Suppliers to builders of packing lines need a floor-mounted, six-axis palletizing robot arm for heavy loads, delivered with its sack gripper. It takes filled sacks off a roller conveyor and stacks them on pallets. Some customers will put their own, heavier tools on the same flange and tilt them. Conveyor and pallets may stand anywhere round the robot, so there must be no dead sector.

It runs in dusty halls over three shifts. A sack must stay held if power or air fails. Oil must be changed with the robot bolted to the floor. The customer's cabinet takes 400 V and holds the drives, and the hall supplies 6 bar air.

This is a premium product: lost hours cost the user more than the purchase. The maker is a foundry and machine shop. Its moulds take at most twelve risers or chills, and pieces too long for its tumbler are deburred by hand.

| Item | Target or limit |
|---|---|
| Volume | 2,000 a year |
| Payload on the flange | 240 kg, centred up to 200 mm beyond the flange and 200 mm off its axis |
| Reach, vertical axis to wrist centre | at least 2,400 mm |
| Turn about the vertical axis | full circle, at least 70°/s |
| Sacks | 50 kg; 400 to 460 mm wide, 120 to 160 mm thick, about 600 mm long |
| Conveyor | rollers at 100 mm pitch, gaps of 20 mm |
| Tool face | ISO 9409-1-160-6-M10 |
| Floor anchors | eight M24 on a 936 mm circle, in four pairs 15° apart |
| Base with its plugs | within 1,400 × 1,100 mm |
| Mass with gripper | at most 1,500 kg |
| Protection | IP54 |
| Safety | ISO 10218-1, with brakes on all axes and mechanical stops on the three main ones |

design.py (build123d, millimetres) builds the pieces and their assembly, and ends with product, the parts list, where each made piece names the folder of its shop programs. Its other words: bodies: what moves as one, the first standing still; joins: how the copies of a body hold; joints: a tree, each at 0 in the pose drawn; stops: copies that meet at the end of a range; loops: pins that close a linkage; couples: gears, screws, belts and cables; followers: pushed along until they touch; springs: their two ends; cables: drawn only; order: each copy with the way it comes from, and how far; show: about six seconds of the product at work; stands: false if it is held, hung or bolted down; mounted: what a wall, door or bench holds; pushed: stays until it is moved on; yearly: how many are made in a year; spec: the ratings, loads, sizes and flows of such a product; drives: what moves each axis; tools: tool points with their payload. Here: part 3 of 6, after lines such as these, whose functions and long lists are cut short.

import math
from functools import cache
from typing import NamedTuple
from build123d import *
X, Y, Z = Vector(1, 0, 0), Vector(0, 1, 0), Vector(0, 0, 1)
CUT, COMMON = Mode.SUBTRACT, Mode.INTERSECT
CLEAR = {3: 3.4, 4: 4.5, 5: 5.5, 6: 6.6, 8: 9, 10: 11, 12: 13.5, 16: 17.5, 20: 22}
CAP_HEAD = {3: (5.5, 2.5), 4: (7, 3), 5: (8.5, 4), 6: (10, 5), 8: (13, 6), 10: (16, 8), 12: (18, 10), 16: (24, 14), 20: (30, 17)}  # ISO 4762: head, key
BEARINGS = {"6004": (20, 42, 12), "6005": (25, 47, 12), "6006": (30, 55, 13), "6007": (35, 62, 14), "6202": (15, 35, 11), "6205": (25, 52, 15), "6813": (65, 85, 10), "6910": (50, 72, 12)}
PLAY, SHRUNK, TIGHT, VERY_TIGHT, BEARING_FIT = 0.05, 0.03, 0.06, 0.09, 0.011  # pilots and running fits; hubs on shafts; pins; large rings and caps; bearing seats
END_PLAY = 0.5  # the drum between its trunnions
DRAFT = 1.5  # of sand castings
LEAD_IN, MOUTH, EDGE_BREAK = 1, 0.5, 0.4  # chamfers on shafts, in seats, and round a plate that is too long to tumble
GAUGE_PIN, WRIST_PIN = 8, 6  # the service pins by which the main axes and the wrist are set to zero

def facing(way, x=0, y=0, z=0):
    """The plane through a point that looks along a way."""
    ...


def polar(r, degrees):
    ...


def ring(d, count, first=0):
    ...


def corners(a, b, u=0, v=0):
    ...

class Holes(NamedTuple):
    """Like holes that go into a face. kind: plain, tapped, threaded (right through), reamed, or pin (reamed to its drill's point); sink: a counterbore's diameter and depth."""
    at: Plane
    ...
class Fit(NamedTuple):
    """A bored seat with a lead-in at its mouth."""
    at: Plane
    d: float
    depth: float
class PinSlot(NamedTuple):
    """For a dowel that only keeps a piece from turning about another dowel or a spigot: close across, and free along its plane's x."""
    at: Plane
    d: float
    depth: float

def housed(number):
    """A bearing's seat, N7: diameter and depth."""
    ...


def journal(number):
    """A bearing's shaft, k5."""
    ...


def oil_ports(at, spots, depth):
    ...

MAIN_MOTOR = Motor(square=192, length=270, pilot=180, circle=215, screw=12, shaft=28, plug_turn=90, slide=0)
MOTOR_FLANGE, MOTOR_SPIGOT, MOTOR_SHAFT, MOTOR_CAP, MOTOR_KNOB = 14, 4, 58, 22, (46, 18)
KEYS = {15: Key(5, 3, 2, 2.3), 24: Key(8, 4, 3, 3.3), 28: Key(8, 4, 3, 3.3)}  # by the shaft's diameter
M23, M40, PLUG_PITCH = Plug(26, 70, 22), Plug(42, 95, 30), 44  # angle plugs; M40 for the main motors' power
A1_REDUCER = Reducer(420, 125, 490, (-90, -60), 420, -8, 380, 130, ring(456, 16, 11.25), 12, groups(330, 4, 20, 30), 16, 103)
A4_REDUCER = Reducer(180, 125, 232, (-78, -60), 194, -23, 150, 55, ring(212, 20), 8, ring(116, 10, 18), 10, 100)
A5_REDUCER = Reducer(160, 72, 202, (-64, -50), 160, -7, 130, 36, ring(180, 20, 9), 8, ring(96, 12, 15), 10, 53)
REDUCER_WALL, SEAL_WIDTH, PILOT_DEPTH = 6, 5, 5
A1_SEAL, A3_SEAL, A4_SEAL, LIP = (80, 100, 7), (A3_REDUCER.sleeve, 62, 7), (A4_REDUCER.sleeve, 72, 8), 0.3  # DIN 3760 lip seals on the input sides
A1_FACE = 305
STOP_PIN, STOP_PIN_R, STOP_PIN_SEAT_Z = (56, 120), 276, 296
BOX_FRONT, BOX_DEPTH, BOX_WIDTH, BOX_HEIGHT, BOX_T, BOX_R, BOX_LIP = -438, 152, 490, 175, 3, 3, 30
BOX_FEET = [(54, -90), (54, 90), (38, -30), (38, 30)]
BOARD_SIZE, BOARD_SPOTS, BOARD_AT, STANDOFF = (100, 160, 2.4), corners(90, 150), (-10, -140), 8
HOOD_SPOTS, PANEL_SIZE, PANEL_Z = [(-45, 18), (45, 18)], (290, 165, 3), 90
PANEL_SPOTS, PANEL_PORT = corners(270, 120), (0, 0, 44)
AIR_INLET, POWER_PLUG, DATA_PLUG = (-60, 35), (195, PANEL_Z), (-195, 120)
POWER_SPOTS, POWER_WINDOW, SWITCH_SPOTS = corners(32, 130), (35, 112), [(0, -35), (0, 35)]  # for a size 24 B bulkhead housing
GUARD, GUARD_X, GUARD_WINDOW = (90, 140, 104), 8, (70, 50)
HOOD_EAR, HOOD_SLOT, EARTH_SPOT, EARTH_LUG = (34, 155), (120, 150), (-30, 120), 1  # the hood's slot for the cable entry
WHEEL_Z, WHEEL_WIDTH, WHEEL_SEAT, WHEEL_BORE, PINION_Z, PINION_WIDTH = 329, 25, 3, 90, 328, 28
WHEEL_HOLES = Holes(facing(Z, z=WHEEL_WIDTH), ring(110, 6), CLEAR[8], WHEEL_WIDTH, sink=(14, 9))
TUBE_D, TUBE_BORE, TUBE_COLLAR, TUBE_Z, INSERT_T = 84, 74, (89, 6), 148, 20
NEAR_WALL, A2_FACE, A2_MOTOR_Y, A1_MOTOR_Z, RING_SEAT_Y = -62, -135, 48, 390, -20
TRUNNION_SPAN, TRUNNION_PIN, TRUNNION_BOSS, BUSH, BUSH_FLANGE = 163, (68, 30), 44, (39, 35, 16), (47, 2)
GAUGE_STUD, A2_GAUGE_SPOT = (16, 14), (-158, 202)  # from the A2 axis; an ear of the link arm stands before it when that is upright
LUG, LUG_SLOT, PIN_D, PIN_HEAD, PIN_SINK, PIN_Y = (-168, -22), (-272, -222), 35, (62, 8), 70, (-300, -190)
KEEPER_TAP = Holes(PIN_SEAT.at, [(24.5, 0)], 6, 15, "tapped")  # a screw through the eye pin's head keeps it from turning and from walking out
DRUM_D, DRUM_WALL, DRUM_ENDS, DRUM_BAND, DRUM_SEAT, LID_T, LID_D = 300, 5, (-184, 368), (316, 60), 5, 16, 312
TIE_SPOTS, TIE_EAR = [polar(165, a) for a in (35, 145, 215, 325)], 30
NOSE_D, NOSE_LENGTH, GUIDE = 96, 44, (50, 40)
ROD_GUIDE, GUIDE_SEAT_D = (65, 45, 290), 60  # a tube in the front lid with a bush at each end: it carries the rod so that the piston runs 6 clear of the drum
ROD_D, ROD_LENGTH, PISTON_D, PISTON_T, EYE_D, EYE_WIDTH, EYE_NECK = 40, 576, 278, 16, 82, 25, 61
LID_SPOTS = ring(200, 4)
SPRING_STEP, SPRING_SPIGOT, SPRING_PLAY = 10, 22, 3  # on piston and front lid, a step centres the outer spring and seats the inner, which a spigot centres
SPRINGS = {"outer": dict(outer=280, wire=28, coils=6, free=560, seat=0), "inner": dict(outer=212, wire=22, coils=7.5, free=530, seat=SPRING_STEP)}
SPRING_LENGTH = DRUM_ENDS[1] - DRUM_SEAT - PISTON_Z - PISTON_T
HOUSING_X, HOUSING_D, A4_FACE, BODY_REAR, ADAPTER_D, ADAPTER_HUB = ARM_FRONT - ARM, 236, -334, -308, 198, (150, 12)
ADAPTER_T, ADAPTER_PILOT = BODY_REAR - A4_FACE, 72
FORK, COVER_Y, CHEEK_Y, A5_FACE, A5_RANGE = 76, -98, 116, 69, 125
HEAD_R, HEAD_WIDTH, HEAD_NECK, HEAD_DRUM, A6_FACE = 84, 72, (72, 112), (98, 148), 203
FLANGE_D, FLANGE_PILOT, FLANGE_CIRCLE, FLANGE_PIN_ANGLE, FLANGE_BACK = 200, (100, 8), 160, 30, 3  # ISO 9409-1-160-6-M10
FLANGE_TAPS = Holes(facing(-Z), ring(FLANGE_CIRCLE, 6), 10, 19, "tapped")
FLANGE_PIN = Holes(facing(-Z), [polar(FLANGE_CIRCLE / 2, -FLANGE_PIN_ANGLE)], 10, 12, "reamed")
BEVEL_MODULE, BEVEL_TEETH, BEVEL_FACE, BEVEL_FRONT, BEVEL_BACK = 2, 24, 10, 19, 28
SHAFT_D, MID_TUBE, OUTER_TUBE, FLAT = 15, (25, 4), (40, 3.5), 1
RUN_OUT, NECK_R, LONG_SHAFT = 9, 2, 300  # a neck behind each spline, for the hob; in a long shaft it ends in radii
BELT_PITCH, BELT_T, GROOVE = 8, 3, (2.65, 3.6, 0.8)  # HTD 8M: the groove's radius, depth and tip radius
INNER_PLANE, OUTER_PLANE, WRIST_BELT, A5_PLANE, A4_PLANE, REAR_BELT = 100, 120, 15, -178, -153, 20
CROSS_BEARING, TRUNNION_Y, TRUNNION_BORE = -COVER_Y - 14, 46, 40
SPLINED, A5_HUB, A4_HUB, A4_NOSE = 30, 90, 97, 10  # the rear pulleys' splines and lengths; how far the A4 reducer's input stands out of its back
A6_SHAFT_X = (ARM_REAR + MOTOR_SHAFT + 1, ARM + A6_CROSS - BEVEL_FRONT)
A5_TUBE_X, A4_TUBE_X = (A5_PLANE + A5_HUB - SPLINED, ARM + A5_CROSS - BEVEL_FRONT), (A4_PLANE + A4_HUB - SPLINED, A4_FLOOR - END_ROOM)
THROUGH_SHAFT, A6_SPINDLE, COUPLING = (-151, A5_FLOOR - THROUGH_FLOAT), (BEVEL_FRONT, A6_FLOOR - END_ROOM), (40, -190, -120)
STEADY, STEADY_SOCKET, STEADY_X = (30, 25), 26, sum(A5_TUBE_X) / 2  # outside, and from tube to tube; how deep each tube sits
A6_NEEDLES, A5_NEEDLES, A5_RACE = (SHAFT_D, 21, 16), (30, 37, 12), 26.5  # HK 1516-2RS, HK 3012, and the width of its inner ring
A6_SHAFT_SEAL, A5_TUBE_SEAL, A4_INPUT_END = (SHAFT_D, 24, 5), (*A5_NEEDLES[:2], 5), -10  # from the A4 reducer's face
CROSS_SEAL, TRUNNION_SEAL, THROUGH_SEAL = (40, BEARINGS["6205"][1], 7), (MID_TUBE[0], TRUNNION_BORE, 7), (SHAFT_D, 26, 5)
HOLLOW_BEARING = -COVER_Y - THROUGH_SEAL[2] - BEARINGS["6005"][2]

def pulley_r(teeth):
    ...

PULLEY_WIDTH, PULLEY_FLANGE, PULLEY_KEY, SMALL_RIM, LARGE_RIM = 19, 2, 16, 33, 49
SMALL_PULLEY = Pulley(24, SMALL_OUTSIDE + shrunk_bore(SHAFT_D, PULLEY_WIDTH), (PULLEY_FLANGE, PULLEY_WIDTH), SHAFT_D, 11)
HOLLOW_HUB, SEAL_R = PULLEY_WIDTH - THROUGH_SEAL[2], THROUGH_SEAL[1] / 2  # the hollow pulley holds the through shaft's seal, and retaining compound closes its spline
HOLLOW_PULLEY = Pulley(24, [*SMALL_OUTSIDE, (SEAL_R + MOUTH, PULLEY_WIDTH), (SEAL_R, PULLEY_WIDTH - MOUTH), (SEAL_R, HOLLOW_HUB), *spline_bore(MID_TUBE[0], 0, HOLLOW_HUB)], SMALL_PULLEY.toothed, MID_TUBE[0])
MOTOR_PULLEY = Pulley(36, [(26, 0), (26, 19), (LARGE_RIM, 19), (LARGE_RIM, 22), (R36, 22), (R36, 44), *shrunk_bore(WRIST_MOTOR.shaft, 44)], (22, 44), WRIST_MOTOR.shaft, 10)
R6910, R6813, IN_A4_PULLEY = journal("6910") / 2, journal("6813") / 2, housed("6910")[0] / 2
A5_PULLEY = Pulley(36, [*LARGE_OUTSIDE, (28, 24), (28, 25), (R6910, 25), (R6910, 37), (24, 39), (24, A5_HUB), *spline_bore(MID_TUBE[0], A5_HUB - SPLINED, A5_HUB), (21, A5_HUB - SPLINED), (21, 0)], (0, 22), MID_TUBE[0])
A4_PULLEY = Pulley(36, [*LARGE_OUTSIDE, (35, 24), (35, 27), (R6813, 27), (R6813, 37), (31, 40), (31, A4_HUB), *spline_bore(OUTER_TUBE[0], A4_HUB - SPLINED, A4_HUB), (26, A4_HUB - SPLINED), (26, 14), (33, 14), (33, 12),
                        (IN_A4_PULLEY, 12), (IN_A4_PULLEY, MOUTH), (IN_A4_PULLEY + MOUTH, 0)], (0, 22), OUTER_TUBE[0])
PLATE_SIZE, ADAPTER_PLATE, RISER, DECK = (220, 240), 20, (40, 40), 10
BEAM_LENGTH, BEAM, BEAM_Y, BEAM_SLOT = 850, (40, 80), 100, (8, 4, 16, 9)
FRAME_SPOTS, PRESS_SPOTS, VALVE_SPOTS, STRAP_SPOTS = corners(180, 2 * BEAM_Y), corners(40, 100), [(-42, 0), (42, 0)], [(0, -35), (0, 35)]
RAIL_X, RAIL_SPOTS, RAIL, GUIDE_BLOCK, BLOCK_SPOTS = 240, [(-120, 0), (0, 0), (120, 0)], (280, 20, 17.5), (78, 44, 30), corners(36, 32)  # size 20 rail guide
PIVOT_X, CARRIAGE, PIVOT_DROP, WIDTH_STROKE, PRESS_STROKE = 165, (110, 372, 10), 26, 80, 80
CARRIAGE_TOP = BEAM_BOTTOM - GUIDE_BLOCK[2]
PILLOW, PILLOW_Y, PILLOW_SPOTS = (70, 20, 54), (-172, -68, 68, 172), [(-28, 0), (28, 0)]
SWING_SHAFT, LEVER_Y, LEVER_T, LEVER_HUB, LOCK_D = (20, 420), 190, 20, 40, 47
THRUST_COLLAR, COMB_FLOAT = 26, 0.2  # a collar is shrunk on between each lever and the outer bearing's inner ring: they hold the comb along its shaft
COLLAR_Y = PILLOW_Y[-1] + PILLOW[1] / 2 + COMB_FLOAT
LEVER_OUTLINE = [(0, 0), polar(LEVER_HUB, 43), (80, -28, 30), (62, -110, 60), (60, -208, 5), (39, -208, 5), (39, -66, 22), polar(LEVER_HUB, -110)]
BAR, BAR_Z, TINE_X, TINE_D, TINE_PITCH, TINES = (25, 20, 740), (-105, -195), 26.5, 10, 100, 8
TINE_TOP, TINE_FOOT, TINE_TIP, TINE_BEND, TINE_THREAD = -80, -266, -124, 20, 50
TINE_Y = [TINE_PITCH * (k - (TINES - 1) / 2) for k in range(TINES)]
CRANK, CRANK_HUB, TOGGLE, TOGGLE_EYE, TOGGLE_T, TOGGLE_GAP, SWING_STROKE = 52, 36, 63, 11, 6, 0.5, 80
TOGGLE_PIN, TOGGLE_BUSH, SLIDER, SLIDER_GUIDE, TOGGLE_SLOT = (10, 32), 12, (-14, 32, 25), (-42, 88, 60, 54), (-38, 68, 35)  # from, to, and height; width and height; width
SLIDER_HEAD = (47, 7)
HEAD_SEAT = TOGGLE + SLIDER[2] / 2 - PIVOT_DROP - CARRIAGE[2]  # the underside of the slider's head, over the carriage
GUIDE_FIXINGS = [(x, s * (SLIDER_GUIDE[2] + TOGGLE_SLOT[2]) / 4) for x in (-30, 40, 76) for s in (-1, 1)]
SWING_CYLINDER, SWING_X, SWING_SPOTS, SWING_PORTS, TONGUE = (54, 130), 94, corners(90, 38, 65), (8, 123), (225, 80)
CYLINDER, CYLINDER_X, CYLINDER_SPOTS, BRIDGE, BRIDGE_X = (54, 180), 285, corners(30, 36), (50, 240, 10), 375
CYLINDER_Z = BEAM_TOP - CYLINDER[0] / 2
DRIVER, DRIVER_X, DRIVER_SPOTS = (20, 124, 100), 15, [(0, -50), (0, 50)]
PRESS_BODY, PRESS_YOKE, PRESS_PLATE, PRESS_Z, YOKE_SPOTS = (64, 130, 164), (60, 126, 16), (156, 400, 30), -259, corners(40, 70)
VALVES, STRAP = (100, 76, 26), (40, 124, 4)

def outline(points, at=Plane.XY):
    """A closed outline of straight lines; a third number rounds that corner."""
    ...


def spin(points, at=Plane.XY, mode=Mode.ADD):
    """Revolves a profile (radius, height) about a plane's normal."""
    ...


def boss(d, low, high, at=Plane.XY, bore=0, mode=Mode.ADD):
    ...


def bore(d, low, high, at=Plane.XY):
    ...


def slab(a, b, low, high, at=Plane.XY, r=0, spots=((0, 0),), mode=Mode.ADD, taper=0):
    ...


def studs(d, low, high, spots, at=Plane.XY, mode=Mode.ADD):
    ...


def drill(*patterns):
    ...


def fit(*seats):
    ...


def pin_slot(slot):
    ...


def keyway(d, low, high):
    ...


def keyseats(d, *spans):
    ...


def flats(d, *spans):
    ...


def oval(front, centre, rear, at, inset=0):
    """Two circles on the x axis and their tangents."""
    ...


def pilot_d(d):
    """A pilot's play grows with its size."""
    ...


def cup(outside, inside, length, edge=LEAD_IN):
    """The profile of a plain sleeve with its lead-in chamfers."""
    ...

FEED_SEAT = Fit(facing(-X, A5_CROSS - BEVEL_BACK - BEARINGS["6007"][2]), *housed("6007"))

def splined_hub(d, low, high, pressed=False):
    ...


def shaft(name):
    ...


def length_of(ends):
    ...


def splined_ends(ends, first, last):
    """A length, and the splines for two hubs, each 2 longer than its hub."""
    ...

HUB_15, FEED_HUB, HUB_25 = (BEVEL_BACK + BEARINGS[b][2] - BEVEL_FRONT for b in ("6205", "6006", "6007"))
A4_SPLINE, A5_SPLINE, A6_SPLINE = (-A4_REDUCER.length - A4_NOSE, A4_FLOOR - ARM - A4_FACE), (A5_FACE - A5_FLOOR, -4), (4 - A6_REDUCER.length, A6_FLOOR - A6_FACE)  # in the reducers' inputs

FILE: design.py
SHAFTS = {  # diameter, length, splines, wall, and what it is ground over its diameter for a bearing
    "A6 shaft": (SHAFT_D, *splined_ends(A6_SHAFT_X, 0, FEED_HUB), 0, 0),
    "A5 tube": (MID_TUBE[0], *splined_ends((STEADY_X + STEADY[1] / 2, A5_TUBE_X[1]), 0, SPLINED), MID_TUBE[1], 0),
    "A4 tube": (OUTER_TUBE[0], *splined_ends(A4_TUBE_X, SPLINED, length_of(A4_SPLINE)), OUTER_TUBE[1], 0),
    "Through shaft": (SHAFT_D, *splined_ends(THROUGH_SHAFT, 0, length_of(A5_SPLINE)), 0, BEARING_FIT),
    "Hollow shaft": (MID_TUBE[0], *splined_ends((BEVEL_FRONT, INNER_PLANE + HOLLOW_HUB), HUB_25, PULLEY_WIDTH - RUN_OUT), MID_TUBE[1], BEARING_FIT),
    "A6 spindle": (SHAFT_D, *splined_ends(A6_SPINDLE, FEED_HUB, length_of(A6_SPLINE)), 0, 0),
    "Swing shaft": (*SWING_SHAFT, [], 0, 0),
}
SEAL_TRACK = 11  # the length of hardened and ground shaft under a lip seal
SEAL_TRACKS = {"Cross shaft": CROSS_BEARING - LEAD_IN - SEAL_TRACK, "Hollow shaft": HOLLOW_BEARING - BEVEL_FRONT - SEAL_TRACK, "Through shaft": -THROUGH_SHAFT[0] - OUTER_PLANE}  # where each begins
HARD_TRACKS = {"A6 shaft": [STEADY_X + s * STEADY[1] - A6_SHAFT_X[0] for s in (-1, 1)],  # under the needles and the seal
               **{name: [start, start + SEAL_TRACK] for name, start in SEAL_TRACKS.items()}}


def under_pulley(start):
    return start + (PULLEY_WIDTH - PULLEY_KEY) / 2, start + (PULLEY_WIDTH + PULLEY_KEY) / 2


KEYSEATS = {"Through shaft": [under_pulley(-THROUGH_SHAFT[0] - OUTER_PLANE - PULLEY_WIDTH)], "A6 shaft": [under_pulley(4)],
            "Cross shaft": [under_pulley(plane + PULLEY_FLANGE) for plane in (OUTER_PLANE, INNER_PLANE)]}


def make_a6_shaft():
    return shaft("A6 shaft")


def make_a5_tube():
    return shaft("A5 tube")


def make_a4_tube():
    return shaft("A4 tube")


def make_through_shaft():
    return shaft("Through shaft")


def make_hollow_shaft():
    return shaft("Hollow shaft")


def make_a6_spindle():
    return shaft("A6 spindle")


def make_swing_shaft():
    return shaft("Swing shaft")


CROSS_END, CROSS_SEAT_R = OUTER_PLANE + PULLEY_FLANGE + PULLEY_WIDTH + 1, journal("6007") / 2
CROSS_PROFILE = [(0, BEVEL_FRONT), (SHAFT_D / 2 - 0.5, BEVEL_FRONT), ((SHAFT_D + SHRUNK) / 2, BEVEL_FRONT + 0.5), ((SHAFT_D + SHRUNK) / 2, BEVEL_FRONT + HUB_15), (12, BEVEL_FRONT + HUB_15), (12, CROSS_BEARING - 20),
                 (CROSS_SEAL[0] / 2, CROSS_BEARING - 12), (CROSS_SEAL[0] / 2, CROSS_BEARING - LEAD_IN), (CROSS_SEAL[0] / 2 - LEAD_IN, CROSS_BEARING), (CROSS_SEAT_R, CROSS_BEARING), (CROSS_SEAT_R, -COVER_Y - 1), (CROSS_SEAT_R - 1, -COVER_Y), (SHAFT_D / 2, -COVER_Y), (SHAFT_D / 2, CROSS_END - 0.5), (SHAFT_D / 2 - 0.5, CROSS_END), (0, CROSS_END)]
CROSS_SHOULDER, RELIEF = BEVEL_FRONT + HUB_15, (14.4, 2)  # the grinding wheel's run-out
CROSS_FLATS = [(BEVEL_FRONT, CROSS_SHOULDER - RELIEF[1])]
TRUNNION_LENGTH = -COVER_Y - TRUNNION_Y
JOURNAL_R, JOURNAL_Z, IN_TRUNNION = BEARINGS["6813"][0] / 2, HEAD_WIDTH - TRUNNION_Y + 2, housed("6005")[0] / 2
BEARING_RIM, RIM_GAP = (28, 30.5), BEVEL_BACK + BEARINGS["6007"][2] - TRUNNION_Y + 0.1  # the radii that bear on a 6007's outer ring
TRUNNION_PROFILE = [(TRUNNION_BORE / 2, 0), (BEARING_RIM[0], 0), (BEARING_RIM[0], RIM_GAP), (BEARING_RIM[1], RIM_GAP), (BEARING_RIM[1], 0), *cup(2 * JOURNAL_R + VERY_TIGHT, 0, TRUNNION_LENGTH)[1:3]] + [
    (JOURNAL_R + VERY_TIGHT / 2, JOURNAL_Z), (R6813, JOURNAL_Z + 1), (R6813, TRUNNION_LENGTH - LEAD_IN), (JOURNAL_R - LEAD_IN, TRUNNION_LENGTH),
    (IN_TRUNNION + MOUTH, TRUNNION_LENGTH), (IN_TRUNNION, TRUNNION_LENGTH - MOUTH), (IN_TRUNNION, HOLLOW_BEARING - TRUNNION_Y), (TRUNNION_BORE / 2 + MOUTH, HOLLOW_BEARING - TRUNNION_Y),
    (TRUNNION_BORE / 2, HOLLOW_BEARING - TRUNNION_Y - MOUTH)]
STEADY_END, SOCKET_R, STEADY_SEATS = STEADY[1] / 2 + STEADY_SOCKET, (MID_TUBE[0] - TIGHT) / 2, (STEADY[1] / 2 - A6_SHAFT_SEAL[2] - 1, STEADY[1] / 2 - A6_SHAFT_SEAL[2] - 1 - A6_NEEDLES[2])
STEADY_PROFILE = [(SOCKET_R + MOUTH, -STEADY_END), *[(r, z - STEADY_END) for r, z in cup(STEADY[0], 0, 2 * STEADY_END, MOUTH)[1:-1]], (SOCKET_R + MOUTH, STEADY_END), (SOCKET_R, STEADY_END - MOUTH),
                  (SOCKET_R, STEADY[1] / 2), (A6_SHAFT_SEAL[1] / 2, STEADY[1] / 2), (A6_SHAFT_SEAL[1] / 2, STEADY_SEATS[0]), (A6_NEEDLES[1] / 2 + MOUTH, STEADY_SEATS[0]), (A6_NEEDLES[1] / 2, STEADY_SEATS[0] - MOUTH),
                  (A6_NEEDLES[1] / 2, STEADY_SEATS[1]), (9.75, STEADY_SEATS[1]), (9.75, -STEADY[1] / 2), (SOCKET_R, -STEADY[1] / 2), (SOCKET_R, MOUTH - STEADY_END)]
SPACER_LENGTH = FEED_SEAT.at.origin.X - BODY_REAR - 4  # from the A5 tube's bearing to the adapter's pilot
SPACER_PROFILE = [(BEARING_RIM[0], 0), (BEARING_RIM[1], 0), (BEARING_RIM[1], 4), (32.5, 6), (32.5, SPACER_LENGTH), (BEARING_RIM[0], SPACER_LENGTH)]
TUBE_LENGTH = A1_MOTOR_Z - TUBE_Z
TUBE_PROFILE = [(TUBE_BORE / 2 + 1, 0), (A1_SEAL[0] / 2 - 1, 0), (A1_SEAL[0] / 2, 3), (A1_SEAL[0] / 2, TUBE_LENGTH - 34), (TUBE_D / 2 + VERY_TIGHT / 2, TUBE_LENGTH - 30), (TUBE_D / 2 + VERY_TIGHT / 2, TUBE_LENGTH),
                (TUBE_COLLAR[0] / 2, TUBE_LENGTH), (TUBE_COLLAR[0] / 2, TUBE_LENGTH + TUBE_COLLAR[1] - 1), (TUBE_COLLAR[0] / 2 - 1, TUBE_LENGTH + TUBE_COLLAR[1]), (TUBE_BORE / 2, TUBE_LENGTH + TUBE_COLLAR[1]),
                (TUBE_BORE / 2, 6)]
CAP_R, A4_CAP_R = (r.body / 2 - REDUCER_WALL + VERY_TIGHT / 2 for r in (A5_REDUCER, A4_REDUCER))
CAP_PROFILE = [(0, -3), (CAP_R - 0.5, -3), (CAP_R, -2.5), (CAP_R, 0), (A5_REDUCER.body / 2, 0), (A5_REDUCER.body / 2, 3), (A5_REDUCER.body / 2 - 2, 5), (58, 5), (54, 8), (0, 8)]
CAP_PORT = oil_ports(facing(Z, z=8), [(0, 0)], 11)
A4_CAP_PROFILE = [(A4_SEAL[0] / 2 + 3, -3), (A4_CAP_R - 0.5, -3), (A4_CAP_R, -2.5), (A4_CAP_R, 0), (A4_REDUCER.body / 2 - 1, 0), (A4_REDUCER.body / 2 - 1, A4_SEAL[2] - 1), (A4_REDUCER.body / 2 - 2, A4_SEAL[2]),
                  (A4_SEAL[1] / 2 + MOUTH, A4_SEAL[2]), (A4_SEAL[1] / 2, A4_SEAL[2] - MOUTH), (A4_SEAL[1] / 2, 0), (A4_SEAL[0] / 2 + 3, 0)]
PIN_LENGTH, PIN_R = PIN_Y[1] - PIN_Y[0], (PIN_D - PLAY) / 2
PIN_PROFILE = [(0, -PIN_LENGTH), (PIN_R - 1, -PIN_LENGTH), (PIN_R, 2 - PIN_LENGTH), (PIN_R, 0), (PIN_HEAD[0] / 2, 0), (PIN_HEAD[0] / 2, PIN_HEAD[1] - 1), (PIN_HEAD[0] / 2 - 1, PIN_HEAD[1]), (0, PIN_HEAD[1])]
PIN_PULLER = Holes(facing(Z, z=PIN_HEAD[1]), [(0, 0)], 10, 16, "tapped")
KEEPER_HOLE = Holes(PIN_PULLER.at, KEEPER_TAP.spots, CLEAR[6], PIN_HEAD[1])
NOSE_R, NOSE = (BUSH[1] - PLAY) / 2, BUSH[2] + END_PLAY
TRUNNION_PIN_PROFILE = [(0, -NOSE), (NOSE_R - 1, -NOSE), (NOSE_R, 1 - NOSE), (NOSE_R, 0), *cup(TRUNNION_PIN[0] + TIGHT, 0, TRUNNION_PIN[1])[1:]]
TRUNNION_PULLER = Holes(facing(Z, z=TRUNNION_PIN[1]), [(0, 0)], 12, 18, "tapped")
STOP_PIN_PROFILE = cup(STOP_PIN[0] + TIGHT, 0, STOP_PIN[1])
GAUGE_PROFILE = [(0, -GAUGE_STUD[1]), (7, -GAUGE_STUD[1]), (8, 1 - GAUGE_STUD[1]), (8, -4), (6.5, -4), (6.5, 0), (12, 0), (12, 12), (9, 14), (9, 21), (8, 22), (0, 22)]
GAUGE_HOLE = Holes(facing(Z, z=22), [(0, 0)], GAUGE_PIN, 22 + GAUGE_STUD[1], "reamed")


def turned(profile, *holes):
    with BuildPart() as part:
        spin(profile)
        drill(*holes)
    return part.part


def make_cross_shaft():
    with BuildPart() as part:
        spin(CROSS_PROFILE)
        boss(SHAFT_D + 2, CROSS_SHOULDER - RELIEF[1], CROSS_SHOULDER, bore=RELIEF[0], mode=CUT)
        flats(SHAFT_D, *CROSS_FLATS)
        keyseats(SHAFT_D, *KEYSEATS["Cross shaft"])
    return part.part


def make_head_trunnion():
    return turned(TRUNNION_PROFILE)


def make_steady_sleeve():
    return turned(STEADY_PROFILE)


def make_bearing_spacer():
    return turned(SPACER_PROFILE)


def make_cable_tube():
    return turned(TUBE_PROFILE)


def make_reducer_cap():
    return turned(CAP_PROFILE, CAP_PORT)


def make_a4_cap():
    return turned(A4_CAP_PROFILE)


def make_stop_pin():
    return turned(STOP_PIN_PROFILE)


def make_eye_pin():
    return turned(PIN_PROFILE, PIN_PULLER, KEEPER_HOLE)


def make_gauge_cartridge():
    return turned(GAUGE_PROFILE, GAUGE_HOLE)


def set_screw_hole(p):
    outside = max(r for (r, z), (r2, z2) in zip(p.profile, p.profile[1:]) if r == r2 and min(z, z2) < p.screw_z < max(z, z2))
    return Holes(facing(X, outside, 0, p.screw_z), [(0, 0)], 5, outside - 4, "threaded")


def groove_flank(teeth):
    """Half of a groove on +x: where its tip radius leaves the rim, where that meets the groove's own radius, and its root."""
    (r, deep, edge), tip = GROOVE, pulley_r(teeth)
    inner, outer = tip - deep + r, tip - edge
    turn = math.degrees(math.acos((inner ** 2 + outer ** 2 - (r + edge) ** 2) / (2 * inner * outer)))
    meet = Vector(inner, 0) + (Vector(*polar(outer, turn)) - Vector(inner, 0)) * r / (r + edge)
    return polar(tip, turn), (meet.X, meet.Y), (tip - deep, 0)


def belt_grooves(teeth, low, high):
    (a, b), (c, d), root = groove_flank(teeth)
    with BuildSketch() as groove:
        with BuildLine():
            RadiusArc((a, b), (c, d), GROOVE[2])
            ThreePointArc((c, d), root, (c, -d))
            RadiusArc((c, -d), (a, -b), GROOVE[2])
            Polyline((a, -b), (a + 2, -b), (a + 2, b), (a, b))
        make_face()
    extrude([face for k in range(teeth) for face in (Rot(0, 0, 360 * k / teeth) * Pos(0, 0, low) * groove.sketch).faces()], high - low, dir=Z, mode=CUT)


def pulley(p):
    with BuildPart() as part:
        spin(p.profile)
        belt_grooves(p.teeth, *p.toothed)
        length = max(z for r, z in p.profile)
        if p.screw_z:
            keyway(p.shaft, 0, length)
            drill(set_screw_hole(p))
        else:
            splined_hub(p.shaft, max(length - SPLINED, 0), length, pressed=True)
    return part.part


def make_small_pulley():
    return pulley(SMALL_PULLEY)

def make_hollow_pulley():
    return pulley(HOLLOW_PULLEY)


def make_motor_pulley():
    return pulley(MOTOR_PULLEY)


def make_a5_pulley():
    return pulley(A5_PULLEY)


def make_a4_pulley():
    return pulley(A4_PULLEY)


# Counterbalancer

LID_HOLES = Holes(facing(Z, z=LID_T), TIE_SPOTS, CLEAR[12], LID_T)
LID_PLUGS = Holes(facing(Z, z=LID_T), LID_SPOTS, 10, LID_T + DRUM_SEAT, "threaded", sink=(20, 1.5))  # spot-faced for the plugs' heads
LID_VENTS = Holes(LID_PLUGS.at, LID_SPOTS, 9, LID_PLUGS.depth + SPRING_STEP)
LID_SPIGOT = DRUM_D - 2 * DRUM_WALL - 2.5  # it enters the tube's raw bore
GUIDE_SEAT = Fit(facing(-Z, z=-DRUM_SEAT - SPRING_SPIGOT), GUIDE_SEAT_D, DRUM_SEAT + SPRING_SPIGOT + LID_T + NOSE_LENGTH)
GUIDE_NECK, GUIDE_NECK_R = ROD_GUIDE[2] - GUIDE_SEAT.depth, (GUIDE_SEAT_D + TIGHT) / 2
GUIDE_PROFILE = [(GUIDE[0] / 2 + MOUTH, 0), *cup(ROD_GUIDE[0], 0, ROD_GUIDE[2])[1:3], (ROD_GUIDE[0] / 2, GUIDE_NECK), (GUIDE_NECK_R, GUIDE_NECK), *cup(2 * GUIDE_NECK_R, 0, ROD_GUIDE[2])[3:5],
                 (GUIDE[0] / 2 + MOUTH, ROD_GUIDE[2]), (GUIDE[0] / 2, ROD_GUIDE[2] - MOUTH), (GUIDE[0] / 2, ROD_GUIDE[2] - GUIDE[1]), (ROD_GUIDE[1] / 2, ROD_GUIDE[2] - GUIDE[1]),
                 (ROD_GUIDE[1] / 2, GUIDE[1]), (GUIDE[0] / 2, GUIDE[1]), (GUIDE[0] / 2, MOUTH)]
ROD_TAP = Holes(facing(-Z), [(0, 0)], 20, 40, "tapped")
ROD_SOCKET = Fit(facing(Z, z=PISTON_T + SPRING_SPIGOT), ROD_D + PLAY, SPRING_SPIGOT)
PISTON_HOLE, PISTON_VENTS = Holes(facing(-Z), [(0, 0)], CLEAR[20], PISTON_T), Holes(ROD_SOCKET.at, ring(130, 4), 9, PISTON_T + SPRING_SPIGOT)


def spring_seats(at):
    step, spigot = ((spring["outer"] - SPRING_PLAY) / 2 - spring["wire"] for spring in SPRINGS.values())
    spin([(0, -1), (step, -1), (step - 1, SPRING_STEP, 2), (spigot, SPRING_STEP, 1), (spigot - 1, SPRING_SPIGOT, 3), (0, SPRING_SPIGOT)], at)


@cache
def lid_casting(nose, stock=0):
    with BuildPart() as part:
        with BuildSketch(Plane.XY.offset(-stock)) as sketch:
            Circle(LID_D / 2 + stock * math.tan(math.radians(2)))
            with Locations(*TIE_SPOTS):
                Circle(TIE_EAR / 2 + stock * math.tan(math.radians(2)))
            fillet(sketch.vertices(), 8)
        extrude(amount=LID_T + stock, taper=2)
        spin([(0, -DRUM_SEAT), (LID_SPIGOT / 2 + stock, -DRUM_SEAT), (LID_SPIGOT / 2 + 1.2 * stock, 0), (0, 0)])
        if nose:
            spin([(0, LID_T - 1), (NOSE_D / 2 + 22, LID_T - 1), (NOSE_D / 2 + 2, LID_T + 12, 10), (NOSE_D / 2, LID_T + NOSE_LENGTH, 4), (0, LID_T + NOSE_LENGTH)])
            spring_seats(facing(-Z, z=-DRUM_SEAT))
    return part.part


def make_rear_lid():
    with BuildPart() as part:
        add(lid_casting(False))
        drill(LID_HOLES, LID_PLUGS)
    return part.part


def make_front_lid():
    with BuildPart() as part:
        add(lid_casting(True))
        fit(GUIDE_SEAT)
        drill(LID_HOLES, LID_VENTS)
    return part.part


BAND_EYES = Holes(facing(Z, z=DRUM_BAND[1] / 2), [polar(162, a) for a in (22, 90, 158, 202, 270, 338)], 9, DRUM_BAND[1])  # for the preloading press
DRUM_SEATS = [Fit(facing(way, *way * DRUM_BAND[1] / 2), DRUM_D + 0.6, DRUM_SEAT) for way in (Z, -Z)]
BUSH_PAD = TRUNNION_SPAN - BUSH_FLANGE[1]
BUSH_SEATS = [Fit(facing(way, *way * BUSH_PAD), BUSH[0], 22) for way in (X, -X)]


@cache
def trunnion_ring_casting(stock=0):
    half, inside = DRUM_BAND[1] / 2, DRUM_D / 2 - DRUM_WALL
    lean = half * math.tan(math.radians(DRAFT))
    with BuildPart() as part:
        for spot, r in (((0, 0), DRUM_BAND[0] / 2), *[(spot, 11) for spot in BAND_EYES.spots]):
            spin([(0, -half), (r - lean, -half), (r, 0), (r - lean, half), (0, half)], facing(Z, *spot))
        for way in (Z, -Z):
            slab(2 * (BUSH_PAD + max(stock, 2 * lean)), 76, 0, half, facing(way), taper=DRAFT)
        spin([(0, -half), (inside + lean, -half), (inside, 0), (inside + lean, half), (0, half)], mode=CUT)
        for seat in BUSH_SEATS * (not stock):
            slab(100, 100, 0, 10, seat.at, mode=CUT)
    return part.part


def make_trunnion_ring():
    with BuildPart() as part:
        add(trunnion_ring_casting())
        fit(*DRUM_SEATS, *BUSH_SEATS)
        drill(BAND_EYES)
    return part.part


TUBE_GAP = DRUM_BAND[1] / 2 - DRUM_SEAT
REAR_TUBE, FRONT_TUBE = -DRUM_ENDS[0] - TUBE_GAP, DRUM_ENDS[1] - TUBE_GAP


def sleeve(outside, inside, length):
    with BuildPart() as part:
        boss(outside, 0, length, bore=inside)
    return part.part


def make_rear_drum():
    return sleeve(DRUM_D, DRUM_D - 2 * DRUM_WALL, REAR_TUBE)


def make_front_drum():
    return sleeve(DRUM_D, DRUM_D - 2 * DRUM_WALL, FRONT_TUBE)


def piston_casting():
    with BuildPart() as part:
        spin([(0, 0), (PISTON_D / 2, 0), (PISTON_D / 2 - 0.5, PISTON_T, 2), (0, PISTON_T)])
        spring_seats(facing(Z, z=PISTON_T))
    return part.part


def make_piston():
    with BuildPart() as part:
        add(piston_casting())
        fit(ROD_SOCKET)
        drill(PISTON_HOLE, PISTON_VENTS)
    return part.part


def make_rod_guide():
    return turned(GUIDE_PROFILE)


def make_pull_rod():
    with BuildPart() as part:
        boss(ROD_D, 0, ROD_LENGTH)
        drill(ROD_TAP)
    return part.part


def coil(spring):
    return sleeve(spring["outer"], spring["outer"] - 2 * spring["wire"], SPRING_LENGTH - 2 * spring["seat"])


def make_outer_spring():
    return coil(SPRINGS["outer"])


def make_inner_spring():
    return coil(SPRINGS["inner"])


def make_rod_eye():
    with BuildPart() as part:
        boss(EYE_D, 2 - EYE_WIDTH / 2, EYE_WIDTH / 2 - 2, facing(X))
        boss(PIN_D + 6, -EYE_WIDTH / 2, EYE_WIDTH / 2, facing(X))
        spin([(0, -EYE_NECK), (ROD_D / 2, -EYE_NECK), (ROD_D / 2, 12 - EYE_NECK), (EYE_WIDTH / 2 - 3, -30), (0, -30)])
        bore(PIN_D, -EYE_WIDTH, EYE_WIDTH, facing(X))
    return part.part


def make_trunnion_bush():
    (outside, inside, length), (rim, thick) = BUSH, BUSH_FLANGE
    return turned([*cup(outside, inside, length, MOUTH)[:3], (outside / 2, length - thick), (rim / 2, length - thick), (rim / 2, length), (inside / 2, length)])


def make_trunnion_pin():
    return turned(TRUNNION_PIN_PROFILE, TRUNNION_PULLER)


def make_guide_bush():
    return turned(cup(GUIDE[0], ROD_D + PLAY, GUIDE[1]))


# Connector box

BOX_REAR, LIP_Y, WALL_TOP = -BOX_DEPTH / 2, BOX_WIDTH / 2 - BOX_T, BOX_HEIGHT - BOX_T
BEND = BOX_R + BOX_T
BOX_WALL = Plane(origin=(BOX_REAR, 0, 0), x_dir=-Y, z_dir=-X)
PANEL = Location(BOX_WALL) * Pos(0, PANEL_Z)
TRAY_FEET = Holes(facing(Z, z=BOX_T), BOX_FEET, CLEAR[8], BOX_T)
EARTH_HOLE = Holes(TRAY_FEET.at, [EARTH_SPOT], CLEAR[6], BOX_T)
TRAY_STANDOFFS = Holes(facing(Z, z=BOX_T), [(BOARD_AT[0] + u, BOARD_AT[1] + v) for u, v in BOARD_SPOTS], 4.2, BOX_T)
TRAY_TAPS = [Holes(BOX_WALL, [(u, v + PANEL_Z) for u, v in PANEL_SPOTS], 5, BOX_T, "threaded"), Holes(BOX_WALL, [(-DATA_PLUG[0], DATA_PLUG[1])], 16.5, BOX_T),
             Holes(BOX_WALL, [(-POWER_PLUG[0] + u, POWER_PLUG[1] + v) for u, v in POWER_SPOTS], 4, BOX_T, "threaded")] + [Holes(facing(Y * s, y=s * LIP_Y), [(u, -s * v) for u, v in HOOD_SPOTS], 5, BOX_T, "threaded") for s in (-1, 1)]
HOOD_HOLES = [Holes(facing(Y * s, y=s * BOX_WIDTH / 2), [(u, -s * v) for u, v in HOOD_SPOTS], CLEAR[5], BOX_T) for s in (-1, 1)]
HOOD_TOP = Holes(facing(-Z, GUARD_X, 0, WALL_TOP), SWITCH_SPOTS, CLEAR[6], BOX_T)
TRAY_WINDOW, HOOD_PORT, HOOD_GAP, LIP_LENGTH = (220, 110), (-50, 110, 14), 2, BOX_DEPTH - 24


def folded(points, at, width):
    """A strip of the box's sheet along a line of square bends; points: its outer and then its inner side."""
    half = len(points) // 2
    bent = [p if k in (0, half - 1, half, 2 * half - 1) else (*p, BEND if k < half else BOX_R) for k, p in enumerate(points)]
    extrude(outline(bent, at), width / 2, both=True)


def make_box_tray():
    with BuildPart() as part:
        folded([(-BOX_REAR, 0), (BOX_REAR, 0), (BOX_REAR, WALL_TOP - 1), (BOX_REAR + BOX_T, WALL_TOP - 1), (BOX_REAR + BOX_T, BOX_T), (-BOX_REAR, BOX_T)], Plane.XZ, 2 * (LIP_Y - BEND - 1))
        folded([(-LIP_Y, BOX_LIP), (-LIP_Y, 0), (LIP_Y, 0), (LIP_Y, BOX_LIP), (LIP_Y - BOX_T, BOX_LIP), (LIP_Y - BOX_T, BOX_T), (BOX_T - LIP_Y, BOX_T), (BOX_T - LIP_Y, BOX_LIP)], Plane.YZ, LIP_LENGTH)
        slab(*TRAY_WINDOW, -BOX_T, 0, BOX_WALL, r=8, spots=[(0, PANEL_Z)], mode=CUT)
        slab(*POWER_WINDOW, -BOX_T, 0, BOX_WALL, r=3, spots=[(-POWER_PLUG[0], POWER_PLUG[1])], mode=CUT)
        drill(TRAY_FEET, EARTH_HOLE, TRAY_STANDOFFS, *TRAY_TAPS)
    return part.part


HOOD_FRONT, APRON_WIDTH, APRON_FOOT = -BOX_REAR - BEND, 2 * (LIP_Y - BEND - 1), BOX_T + 1


def make_box_hood():
    side, inner = BOX_WIDTH / 2, -BOX_REAR - BOX_T
    with BuildPart() as part:
        folded([(-side, HOOD_GAP), (-side, BOX_HEIGHT), (side, BOX_HEIGHT), (side, HOOD_GAP), (LIP_Y, HOOD_GAP), (LIP_Y, WALL_TOP), (-LIP_Y, WALL_TOP), (-LIP_Y, HOOD_GAP)], facing(X, -BEND / 2), BOX_DEPTH - BEND)
        folded([(0, BOX_HEIGHT), (-BOX_REAR, BOX_HEIGHT), (-BOX_REAR, APRON_FOOT), (inner, APRON_FOOT), (inner, WALL_TOP), (0, WALL_TOP)], Plane.XZ, APRON_WIDTH)
        slab(2 * BOX_T, HOOD_SLOT[0], 0, HOOD_SLOT[1], spots=[(inner + BOX_T / 2, 0)], mode=CUT)
        slab(HOOD_EAR[0], BOX_T, HOOD_GAP, HOOD_EAR[1], spots=[(HOOD_FRONT + HOOD_EAR[0] / 2, s * (side - BOX_T / 2)) for s in (-1, 1)])
        studs(HOOD_PORT[2], WALL_TOP, BOX_HEIGHT, [HOOD_PORT[:2]], mode=CUT)
        drill(*HOOD_HOLES, HOOD_TOP)
    return part.part


def make_switch_guard():
    half, high = GUARD[0] / 2, GUARD[2]
    with BuildPart() as part:
        folded([(half, 0), (-half, 0), (-half, high), (half, high), (half, high - BOX_T), (BOX_T - half, high - BOX_T), (BOX_T - half, BOX_T), (half, BOX_T)], Plane.XZ, GUARD[1])
        slab(*GUARD_WINDOW, -half, BOX_T - half, facing(X, z=high / 2), r=3, mode=CUT)
        studs(CLEAR[6], 0, BOX_T, SWITCH_SPOTS, mode=CUT)
    return part.part


PANEL_HOLES = Holes(facing(Z, z=PANEL_SIZE[2]), PANEL_SPOTS, CLEAR[5], PANEL_SIZE[2])
INLET_HOLE = Holes(PANEL_HOLES.at, [(-AIR_INLET[0], AIR_INLET[1])], 16.5, PANEL_SIZE[2])


def plate(size, *holes, r=3):
    with BuildPart() as part:
        slab(*size[:2], 0, size[2], r=r)
        drill(*holes)
    return part.part


def make_connector_panel():
    return plate(PANEL_SIZE, PANEL_HOLES, INLET_HOLE, Holes(PANEL_HOLES.at, [PANEL_PORT[:2]], PANEL_PORT[2], PANEL_SIZE[2]))


def make_resolver_board():
    return plate(BOARD_SIZE, Holes(facing(Z, z=BOARD_SIZE[2]), BOARD_SPOTS, 3.2, BOARD_SIZE[2]), r=0)


# Gripper

def through(thickness, spots, m, kind="plain"):
    return Holes(facing(Z, z=thickness), spots, m if kind == "threaded" else CLEAR[m], thickness, kind)


SPIGOT = (FLANGE_PILOT[0] - PLAY, 6)
ADAPTER_PLATE_HOLES = [through(ADAPTER_PLATE, FRAME_SPOTS, 8), through(ADAPTER_PLATE, FLANGE_TAPS.spots, 10)]
ADAPTER_PLATE_SLOT = PinSlot(Plane(Rot(0, 0, FLANGE_PIN_ANGLE) * Pos(FLANGE_CIRCLE / 2, 0, ADAPTER_PLATE)), FLANGE_PIN.d, FLANGE_PIN.depth)
RISER_HOLES = [through(RISER[1], [(u, 0) for u, v in FRAME_SPOTS[:2]], 8), Holes(facing(-Y, 0, -RISER[0] / 2, RISER[1] / 2), [(0, 0)], 6, 14, "tapped")]
DECK_HOLES = [through(DECK, FRAME_SPOTS, 8), through(DECK, PRESS_SPOTS, 6), through(DECK, VALVE_SPOTS, 5, "threaded"), Holes(facing(Z, z=DECK), [(75, 0)], 24, DECK)]
BRIDGE_SPOTS = [(0, -BEAM_Y), (0, BEAM_Y)]
BRIDGE_HOLES = [through(BRIDGE[2], BRIDGE_SPOTS, 8), through(BRIDGE[2], CYLINDER_SPOTS, 5)]
GUIDE_SPOTS = [(u, v + s * BEAM_Y) for s in (-1, 1) for u, v in BLOCK_SPOTS]
PILLOW_FIXINGS = [(u, y) for y in PILLOW_Y for u, v in PILLOW_SPOTS]
DRIVER_FIXINGS = [(DRIVER_X, v) for u, v in DRIVER_SPOTS]
TOGGLE_FIXINGS = GUIDE_FIXINGS + [(SWING_X + u, v) for u, v in SWING_SPOTS]
CARRIAGE_HOLES = [through(CARRIAGE[2], GUIDE_SPOTS, 5), through(CARRIAGE[2], PILLOW_FIXINGS + TOGGLE_FIXINGS, 6), through(CARRIAGE[2], DRIVER_FIXINGS, 8)]
CRANK_EYE = Holes(facing(Z, z=LEVER_T), [(CRANK, 0)], TOGGLE_BUSH, LEVER_T, "reamed")
TOGGLE_EYES = Holes(facing(Z, z=TOGGLE_T), [(0, 0), (TOGGLE, 0)], TOGGLE_PIN[0], TOGGLE_T, "reamed")
SLIDER_HOLES = [Holes(facing(Y, y=LEVER_T / 2), [(0, 0)], TOGGLE_BUSH, LEVER_T, "reamed"), Holes(facing(X, SLIDER[1]), [(0, 0)], 10, 19, "tapped")]
GUIDE_TAPS = Holes(facing(-Z), GUIDE_FIXINGS, 6, 13, "tapped")
STRAP_HOLES = through(STRAP[2], STRAP_SPOTS, 6)
BEAM_TAPS = [Holes(facing(Z, z=BEAM[1] / 2), [(s * x, 0) for s in (-1, 1) for x in (FRAME_SPOTS[0][0], BRIDGE_X)], 8, 23, "tapped"),
             Holes(facing(-Z, z=-BEAM[1] / 2), [(s * RAIL_X + u, 0) for s in (-1, 1) for u, v in RAIL_SPOTS], 5, 13, "tapped"), Holes(facing(-Y, y=-BEAM[0] / 2), [(0, 0)], 6, 8, "threaded")]
BEAM_VOID = (28, 14)
DRIVER_HOLES = [Holes(facing(Z, z=DRIVER[0]), [(0, CYLINDER_Z - CARRIAGE_TOP)], CLEAR[12], DRIVER[0]), Holes(facing(-Y, z=DRIVER[0] / 2), [(v, 0) for u, v in DRIVER_SPOTS], 8, 18, "tapped")]
PILLOW_TAPS = Holes(facing(Y, 0, PIVOT_DROP, PILLOW[1] / 2), PILLOW_SPOTS, 6, 13, "tapped")
PILLOW_SEAT, LEVER_SEAT = Fit(facing(Z, z=PILLOW[1]), *housed("6004")), Fit(facing(Z, z=LEVER_T), LOCK_D, LEVER_T + 0.5)
PILLOW_PASSAGE = Holes(PILLOW_SEAT.at, [(0, 0)], BEARINGS["6004"][1] - 6, PILLOW[1])
LEVER_TAPS = Holes(facing(-X, TINE_X + BAR[0] / 2, 0, LEVER_T / 2), [(z, 0) for z in BAR_Z], 6, 12, "tapped")
BAR_HOLES = [Holes(facing(Z, z=BAR[1] / 2), [(0, y) for y in TINE_Y], TINE_D + 0.5, BAR[1]), Holes(facing(-X, -BAR[0] / 2), [(s * (LEVER_Y + LEVER_T / 2), 0) for s in (-1, 1)], CLEAR[6], BAR[0])]
PRESS_HOLES, LIMITER_FLANGE = Holes(facing(-Z), YOKE_SPOTS, 9, PRESS_PLATE[2], sink=(15, 11)), (14, 2)  # steel limiters keep the screws tight in the plastic


def make_adapter_plate():
    with BuildPart() as part:
        slab(*PLATE_SIZE, 0, ADAPTER_PLATE)
        boss(SPIGOT[0], ADAPTER_PLATE, ADAPTER_PLATE + SPIGOT[1])
        drill(*ADAPTER_PLATE_HOLES)
        pin_slot(ADAPTER_PLATE_SLOT)
    return part.part


def make_riser():
    return plate((PLATE_SIZE[0], *RISER), *RISER_HOLES, r=0)


def make_deck():
    return plate((*PLATE_SIZE, DECK), *DECK_HOLES)


def make_bridge():
    return plate(BRIDGE, *BRIDGE_HOLES)


def carriage_blank():
    (x, y, thick), (reach, wide) = CARRIAGE, TONGUE
    side = [(-x / 2, -y / 2, 8), (x / 2, -y / 2, 8), (x / 2, -wide, 20), (x / 2 + wide / 2, -wide / 2, 20), (reach, -wide / 2, 8)]
    with BuildPart() as part:
        extrude(outline(side + [(u, -v, r) for u, v, r in reversed(side)]), thick, dir=Z)
        slab(length_of(TOGGLE_SLOT), TOGGLE_SLOT[2], 0, thick, r=3, spots=[(sum(TOGGLE_SLOT[:2]) / 2, 0)], mode=CUT)
    return part.part


def make_carriage_plate():
    with BuildPart() as part:
        add(carriage_blank())
        chamfer([edge for face in part.faces().filter_by(Plane.XY) for edge in face.outer_wire().edges()], EDGE_BREAK)
        drill(*CARRIAGE_HOLES)
    return part.part


def make_crank():
    with BuildPart() as part:
        extrude(oval(CRANK_HUB, -CRANK, TOGGLE_EYE, Plane(origin=(0, 0, 0), x_dir=-X, z_dir=Z)), LEVER_T, dir=Z)
        fit(LEVER_SEAT)
        drill(CRANK_EYE)
    return part.part


def make_toggle_link():
    with BuildPart() as part:
        with BuildSketch():
            with Locations((TOGGLE / 2, 0)):
                SlotCenterToCenter(TOGGLE, 2 * TOGGLE_EYE)
        extrude(amount=TOGGLE_T)
        drill(TOGGLE_EYES)
    return part.part


COLLAR_BORE, COLLAR_WIDTH = SWING_SHAFT[0] - SHRUNK, LEVER_Y - COLLAR_Y
COLLAR_PROFILE = [(COLLAR_BORE / 2 + MOUTH, 0), *cup(THRUST_COLLAR, 0, COLLAR_WIDTH, MOUTH)[1:-1], (COLLAR_BORE / 2, COLLAR_WIDTH), (COLLAR_BORE / 2, MOUTH)]


def make_thrust_collar():
    return turned(COLLAR_PROFILE)


def make_slider():
    with BuildPart() as part:
        slab(LEVER_T, SLIDER[2], *SLIDER[:2], facing(X))
        slab(*SLIDER_HEAD, *SLIDER[:2], facing(X), spots=[(0, (SLIDER[2] + SLIDER_HEAD[1]) / 2)])
        drill(*SLIDER_HOLES)
    return part.part


def guide_section():
    outer, inner, slot, floor = SLIDER_GUIDE[2] / 2, TOGGLE_SLOT[2] / 2, SLIDER_HEAD[0] / 2 + 0.5, HEAD_SEAT - PLAY
    side = [(slot, HEAD_SEAT + SLIDER_HEAD[1] + PLAY), (slot, floor), (inner, floor), (inner, 0), (outer, 0), (outer, SLIDER_GUIDE[3])]
    return side + [(-u, v) for u, v in reversed(side)]


def make_slider_guide():
    with BuildPart() as part:
        extrude(outline(guide_section(), Plane.YZ.offset(SLIDER_GUIDE[0])), length_of(SLIDER_GUIDE), dir=X)
        drill(GUIDE_TAPS)
    return part.part


def make_strap():
    return plate(STRAP, STRAP_HOLES)


def make_press_plate():
    return plate(PRESS_PLATE, PRESS_HOLES, r=0)


def beam_section():
    (mouth, lip, wide, deep), y = BEAM_SLOT, BEAM[0] / 2
    side = [(y, -BEAM[1] / 2)]
    for z in (-BEAM[1] / 4, BEAM[1] / 4):
        slot = [(y, mouth / 2), (y - lip, mouth / 2), (y - lip, wide / 2), (y - lip - deep, wide / 2)]
        side += [(u, z - v) for u, v in slot] + [(u, z + v) for u, v in reversed(slot)]
    side.append((y, BEAM[1] / 2))
    return side + [(-u, -v) for u, v in side]


def make_beam():
    with BuildPart() as part:
        extrude(outline(beam_section(), Plane.YZ), BEAM_LENGTH / 2, both=True)
        slab(*BEAM_VOID, -BEAM_LENGTH, BEAM_LENGTH, Plane.YZ, mode=CUT)
        drill(*BEAM_TAPS)
    return part.part


def make_driver():
    half, u, v = DRIVER[1] / 2, SLIDER_GUIDE[2] / 2, SLIDER_GUIDE[3]
    with BuildPart() as part:
        extrude(outline([(-half, 0), (-u - 3, 0), (-u - 3, v + 3, 3), (u + 3, v + 3, 3), (u + 3, 0), (half, 0), (half, 30, 10), (20, DRIVER[2], 8), (-20, DRIVER[2], 8), (-half, 30, 10)]), DRIVER[0], dir=Z)
        drill(*DRIVER_HOLES)
    return part.part


def make_pillow_block():
    with BuildPart() as part:
        slab(PILLOW[0], PILLOW[2], 0, PILLOW[1], spots=[(0, PIVOT_DROP - PILLOW[2] / 2)])
        fit(PILLOW_SEAT)
        drill(PILLOW_PASSAGE, PILLOW_TAPS)
    return part.part


def make_lever():
    with BuildPart() as part:
        with BuildSketch():
            add(outline(LEVER_OUTLINE))
            Circle(LEVER_HUB)
        extrude(amount=LEVER_T)
        fit(LEVER_SEAT)
        drill(LEVER_TAPS)
    return part.part


def make_comb_bar():
    with BuildPart() as part:
        Box(BAR[0], BAR[2], BAR[1])
        drill(*BAR_HOLES)
    return part.part


def make_tine():
    with BuildPart() as part:
        with BuildLine(Plane.XZ) as path:
            FilletPolyline((TINE_X, TINE_TOP), (TINE_X, TINE_FOOT), (TINE_TIP, TINE_FOOT), radius=TINE_BEND)
        with BuildSketch(facing(Z, TINE_X, 0, TINE_TOP)):
            Circle(TINE_D / 2)
        sweep(path=path.line)
        chamfer(part.faces().sort_by(Axis.X)[0].edges() + part.faces().sort_by(Axis.Z)[-1].edges(), LEAD_IN)
    return part.part


# Bought: servo motors

def motor_zones(m):
    """Along the motor: the stator's, brake's and resolver's ends."""
    return [round(m.length * k) for k in (0.13, 0.6, 0.63, 0.76, 0.85, 0.94)]


def motor_bearing_size(m):
    return m.shaft + 6, 2 * m.shaft + 12, 12


def motor_housing(m):
    s0, s1, b0, b1, r0, r1 = motor_zones(m)
    half, notch = m.square / 2 - 1, m.circle / 8 ** 0.5 - CAP_HEAD[m.screw][0] / 2 - 3
    (_, seat, wide), room = motor_bearing_size(m), 0.4 * m.square
    octagon = lambda a, b: [(a, b), (b, a), (-b, a), (-a, b), (-a, -b), (-b, -a), (b, -a), (a, -b)]
    cap = lambda inset, z: outline(octagon(half - inset, 2 * notch + 7 - half), Plane.XY.offset(z))
    with BuildPart() as part:
        slab(m.square, m.square, 0, MOTOR_FLANGE, r=8)
        boss(m.pilot - PLAY, -MOTOR_SPIGOT, 0)
        for low, high, inset in ((MOTOR_FLANGE, s0 + 8, 0), (s0 + 8, b0, 1.5), (b0, m.length - MOTOR_CAP, 0)):
            with BuildSketch(Plane.XY.offset(low)):
                Rectangle(2 * (half - inset), 2 * (half - inset))
                with Locations(*corners(2 * notch + 60, 2 * notch + 60)):
                    RectangleRounded(60, 60, 12, mode=CUT)
                if inset:
                    with PolarLocations(half - inset, 4):
                        with Locations((0, notch - 10), (0, 10 - notch)):
                            Rectangle(4, 4, mode=CUT)
            extrude(amount=high - low)
        loft([cap(0, m.length - MOTOR_CAP), cap(0, m.length - 7), cap(6, m.length)], ruled=True)
        spin([(0, m.length), (MOTOR_KNOB[0] / 2, m.length), (MOTOR_KNOB[0] / 2 - 1, m.length + MOTOR_KNOB[1], 4), (0, m.length + MOTOR_KNOB[1])])
        spin([(0, -MOTOR_SPIGOT), (m.shaft / 2 + 4, -MOTOR_SPIGOT), (m.shaft / 2 + 4, 2), (seat / 2, 2), (seat / 2, 2 + wide), (room, 2 + wide), (room, b1), (seat / 2, b1), (seat / 2, r1 + 2), (0, r1 + 2)], mode=CUT)
        with BuildSketch():
            with Locations(*ring(m.circle, 4, 45)):
                SlotCenterToCenter(2 * m.slide, CLEAR[m.screw], rotation=90) if m.slide else Circle(CLEAR[m.screw] / 2)
        extrude(amount=MOTOR_FLANGE, mode=CUT)
    return part.part


def motor_rotor(m):
    s0, s1, b0, b1, r0, r1 = motor_zones(m)
    journal, pack = motor_bearing_size(m)[0] / 2, m.square / 4
    with BuildPart() as part:
        spin([(0, -MOTOR_SHAFT), (m.shaft / 2 - 1, -MOTOR_SHAFT), (m.shaft / 2, 1 - MOTOR_SHAFT), (m.shaft / 2, 0), (journal, 0), (journal, s0), (pack, s0), (pack, s1), (journal, s1), (journal, b0 - 4),
              (pack + 10, b0 - 4), (pack + 10, b0 - 0.3), (journal, b0 - 0.3), (journal, r1), (0, r1)])
        slab(2 * KEYS[m.shaft].proud, KEYS[m.shaft].width - PLAY, 3 - MOTOR_SHAFT, -6, spots=[(m.shaft / 2, 0)])
    return part.part


def motor_stator(m):
    s0, s1, *_ = motor_zones(m)
    with BuildPart() as part:
        spin([(m.square / 4 + 0.6, s0), (m.square / 4 + 5, s0), (m.square / 4 + 5, s0 - 8), (0.37 * m.square, s0 - 8), (0.37 * m.square, s0), (0.4 * m.square, s0), (0.4 * m.square, s1), (m.square / 4 + 0.6, s1)])
    return part.part


def motor_brake(m):
    with BuildPart() as part:
        boss(0.7 * m.square, *motor_zones(m)[2:4], bore=motor_bearing_size(m)[0] + 6)
    return part.part


def motor_resolver(m):
    inside, outside, _ = motor_bearing_size(m)
    with BuildPart() as part:
        boss(outside, *motor_zones(m)[4:], bore=inside + 1)
    return part.part


def motor_bearing(m):
    inside, outside, wide = motor_bearing_size(m)
    return sleeve(outside, inside + PLAY, wide)


def motor_plug(p):
    r = p.d / 2
    with BuildPart() as part:
        slab(p.d + 2, p.d + 2, 0, p.out + r + 1, facing(X), r=5)
        spin([(0, 0), (r - 2, 0), (r - 2, r + 9), (r, r + 9), (r, p.length - 14), (r - 4, p.length - 10), (r - 4, p.length), (0, p.length)], facing(-Z, p.out))
    return part.part


def plug_places(m):
    side, z = m.square / 2 - 1, m.length - MOTOR_CAP - 15
    return [Pos(side, 0, z - k * PLUG_PITCH) * Rot(-m.plug_turn, 0, 0) for k in (0, 1)] if m.plug_turn else [Pos(side, s * PLUG_PITCH / 2, z) for s in (-1, 1)]


def bearing_places(m):
    return [Pos(0, 0, 2), Pos(0, 0, motor_zones(m)[3] + 1)]


# Bought: cycloidal reducers

def main_bearing_places(r):
    return [Pos(0, 0, 5 - r.length), Pos(0, 0, r.nose_z - SEAL_WIDTH - 1 - r.length // 7)]


def reducer_case(r, tapped=False, ports=(), seal=None):
    """ports: to fill and drain it; seal: its back is closed, with a seat for this."""
    pocket, pins, (low, high) = r.body / 2 - REDUCER_WALL, r.output / 2 + 1, (p.position.Z for p in main_bearing_places(r))
    body, nose = pilot_d(r.body) / 2, pilot_d(r.nose) / 2
    with BuildPart() as part:
        spin([(pocket, -r.length), (body - 1, -r.length), (body, 1 - r.length), (body, r.flange_z[0]), (r.flange / 2, r.flange_z[0]), (r.flange / 2, r.flange_z[1] - 1), (r.flange / 2 - 1, r.flange_z[1]), (nose, r.flange_z[1]),
              (nose, r.nose_z - 1), (nose - 1, r.nose_z), (pocket, r.nose_z), (pocket, high - PLAY), (pins, high - PLAY), (pins, low + r.length // 7 + PLAY), (pocket, low + r.length // 7 + PLAY)])
        studs(r.case_screw if tapped else CLEAR[r.case_screw], *r.flange_z, r.case_spots, mode=CUT)
        for port in ports:
            drill(port, port._replace(d=5, depth=(r.flange - r.output) / 2, kind="plain"))
        if seal:
            inside, outside, wide = seal
            spin([(inside / 2 + 3, -3), (pocket + 1, -3), (pocket + 1, 0), (outside / 2 + 6, 0), (outside / 2 + 5, wide), (outside / 2, wide), (outside / 2, 0), (inside / 2 + 3, 0)], facing(-Z, z=-r.length))
    return part.part


OUTPUT_THREAD, CAM = 2.4, (10, 8)  # depth of the tapped holes, in diameters; the input's collar, which its own bearings hold


def input_collar(r):
    boss(r.sleeve + CAM[0], -r.length / 2, CAM[1] - r.length / 2)

def reducer_output(r, collar=False, closed=False):
    with BuildPart() as part:
        boss(pilot_d(r.output), 4 - r.length, 0)
        bore(r.sleeve + 2 * PLAY, -r.length, -3 * closed)
        bore(r.sleeve + CAM[0] + 2 * PLAY, -r.length / 2 - PLAY, CAM[1] - r.length / 2 + PLAY)
        if collar:
            boss(r.nose, r.nose_z + 4, 0, bore=r.output - 10)
            bore(ADAPTER_PILOT, -PILOT_DEPTH, 0)
        if r.output_grip:
            studs(CLEAR[r.output_screw], -r.length, 0, r.output_spots, mode=CUT)
            studs(CAP_HEAD[r.output_screw][0] + 2, -r.length, -r.output_grip, r.output_spots, mode=CUT)
        else:
            studs(r.output_screw, -OUTPUT_THREAD * r.output_screw, 0, r.output_spots, mode=CUT)
    return part.part


def reducer_bearing(r):
    return sleeve(r.body - 2 * REDUCER_WALL - PLAY, pilot_d(r.output), r.length // 7)


def reducer_seal(r, collar=False):
    with BuildPart() as part:
        boss(r.body - 2 * REDUCER_WALL, r.nose_z - SEAL_WIDTH, r.nose_z, bore=pilot_d(r.output) + 2 * PLAY)
        if collar:
            boss(r.nose - 3, r.nose_z, r.nose_z + 3.8, bore=pilot_d(r.output) + 2 * PLAY)
    return part.part


def make_a1_input():
    with BuildPart() as part:
        boss(A1_REDUCER.sleeve, 10 - A1_REDUCER.length, WHEEL_Z - A1_FACE)
        input_collar(A1_REDUCER)
        bore(WHEEL_BORE, -A1_REDUCER.length, WHEEL_Z)
        studs(8, WHEEL_Z - A1_FACE - 16, WHEEL_Z - A1_FACE, WHEEL_HOLES.spots, mode=CUT)
    return part.part


def keyed_input(r, to_motor):
    with BuildPart() as part:
        boss(r.sleeve, 5 - to_motor, -20)
        input_collar(r)
        bore(MAIN_MOTOR.shaft, -to_motor, MOTOR_SHAFT + 1 - to_motor)
        keyway(MAIN_MOTOR.shaft, -to_motor, MOTOR_SHAFT + 1 - to_motor)
    return part.part


def splined_input(r, d, spline, end=-4):
    with BuildPart() as part:
        boss(r.sleeve, min(spline[0], 4 - r.length), end)
        input_collar(r)
        splined_hub(d, *spline)
    return part.part
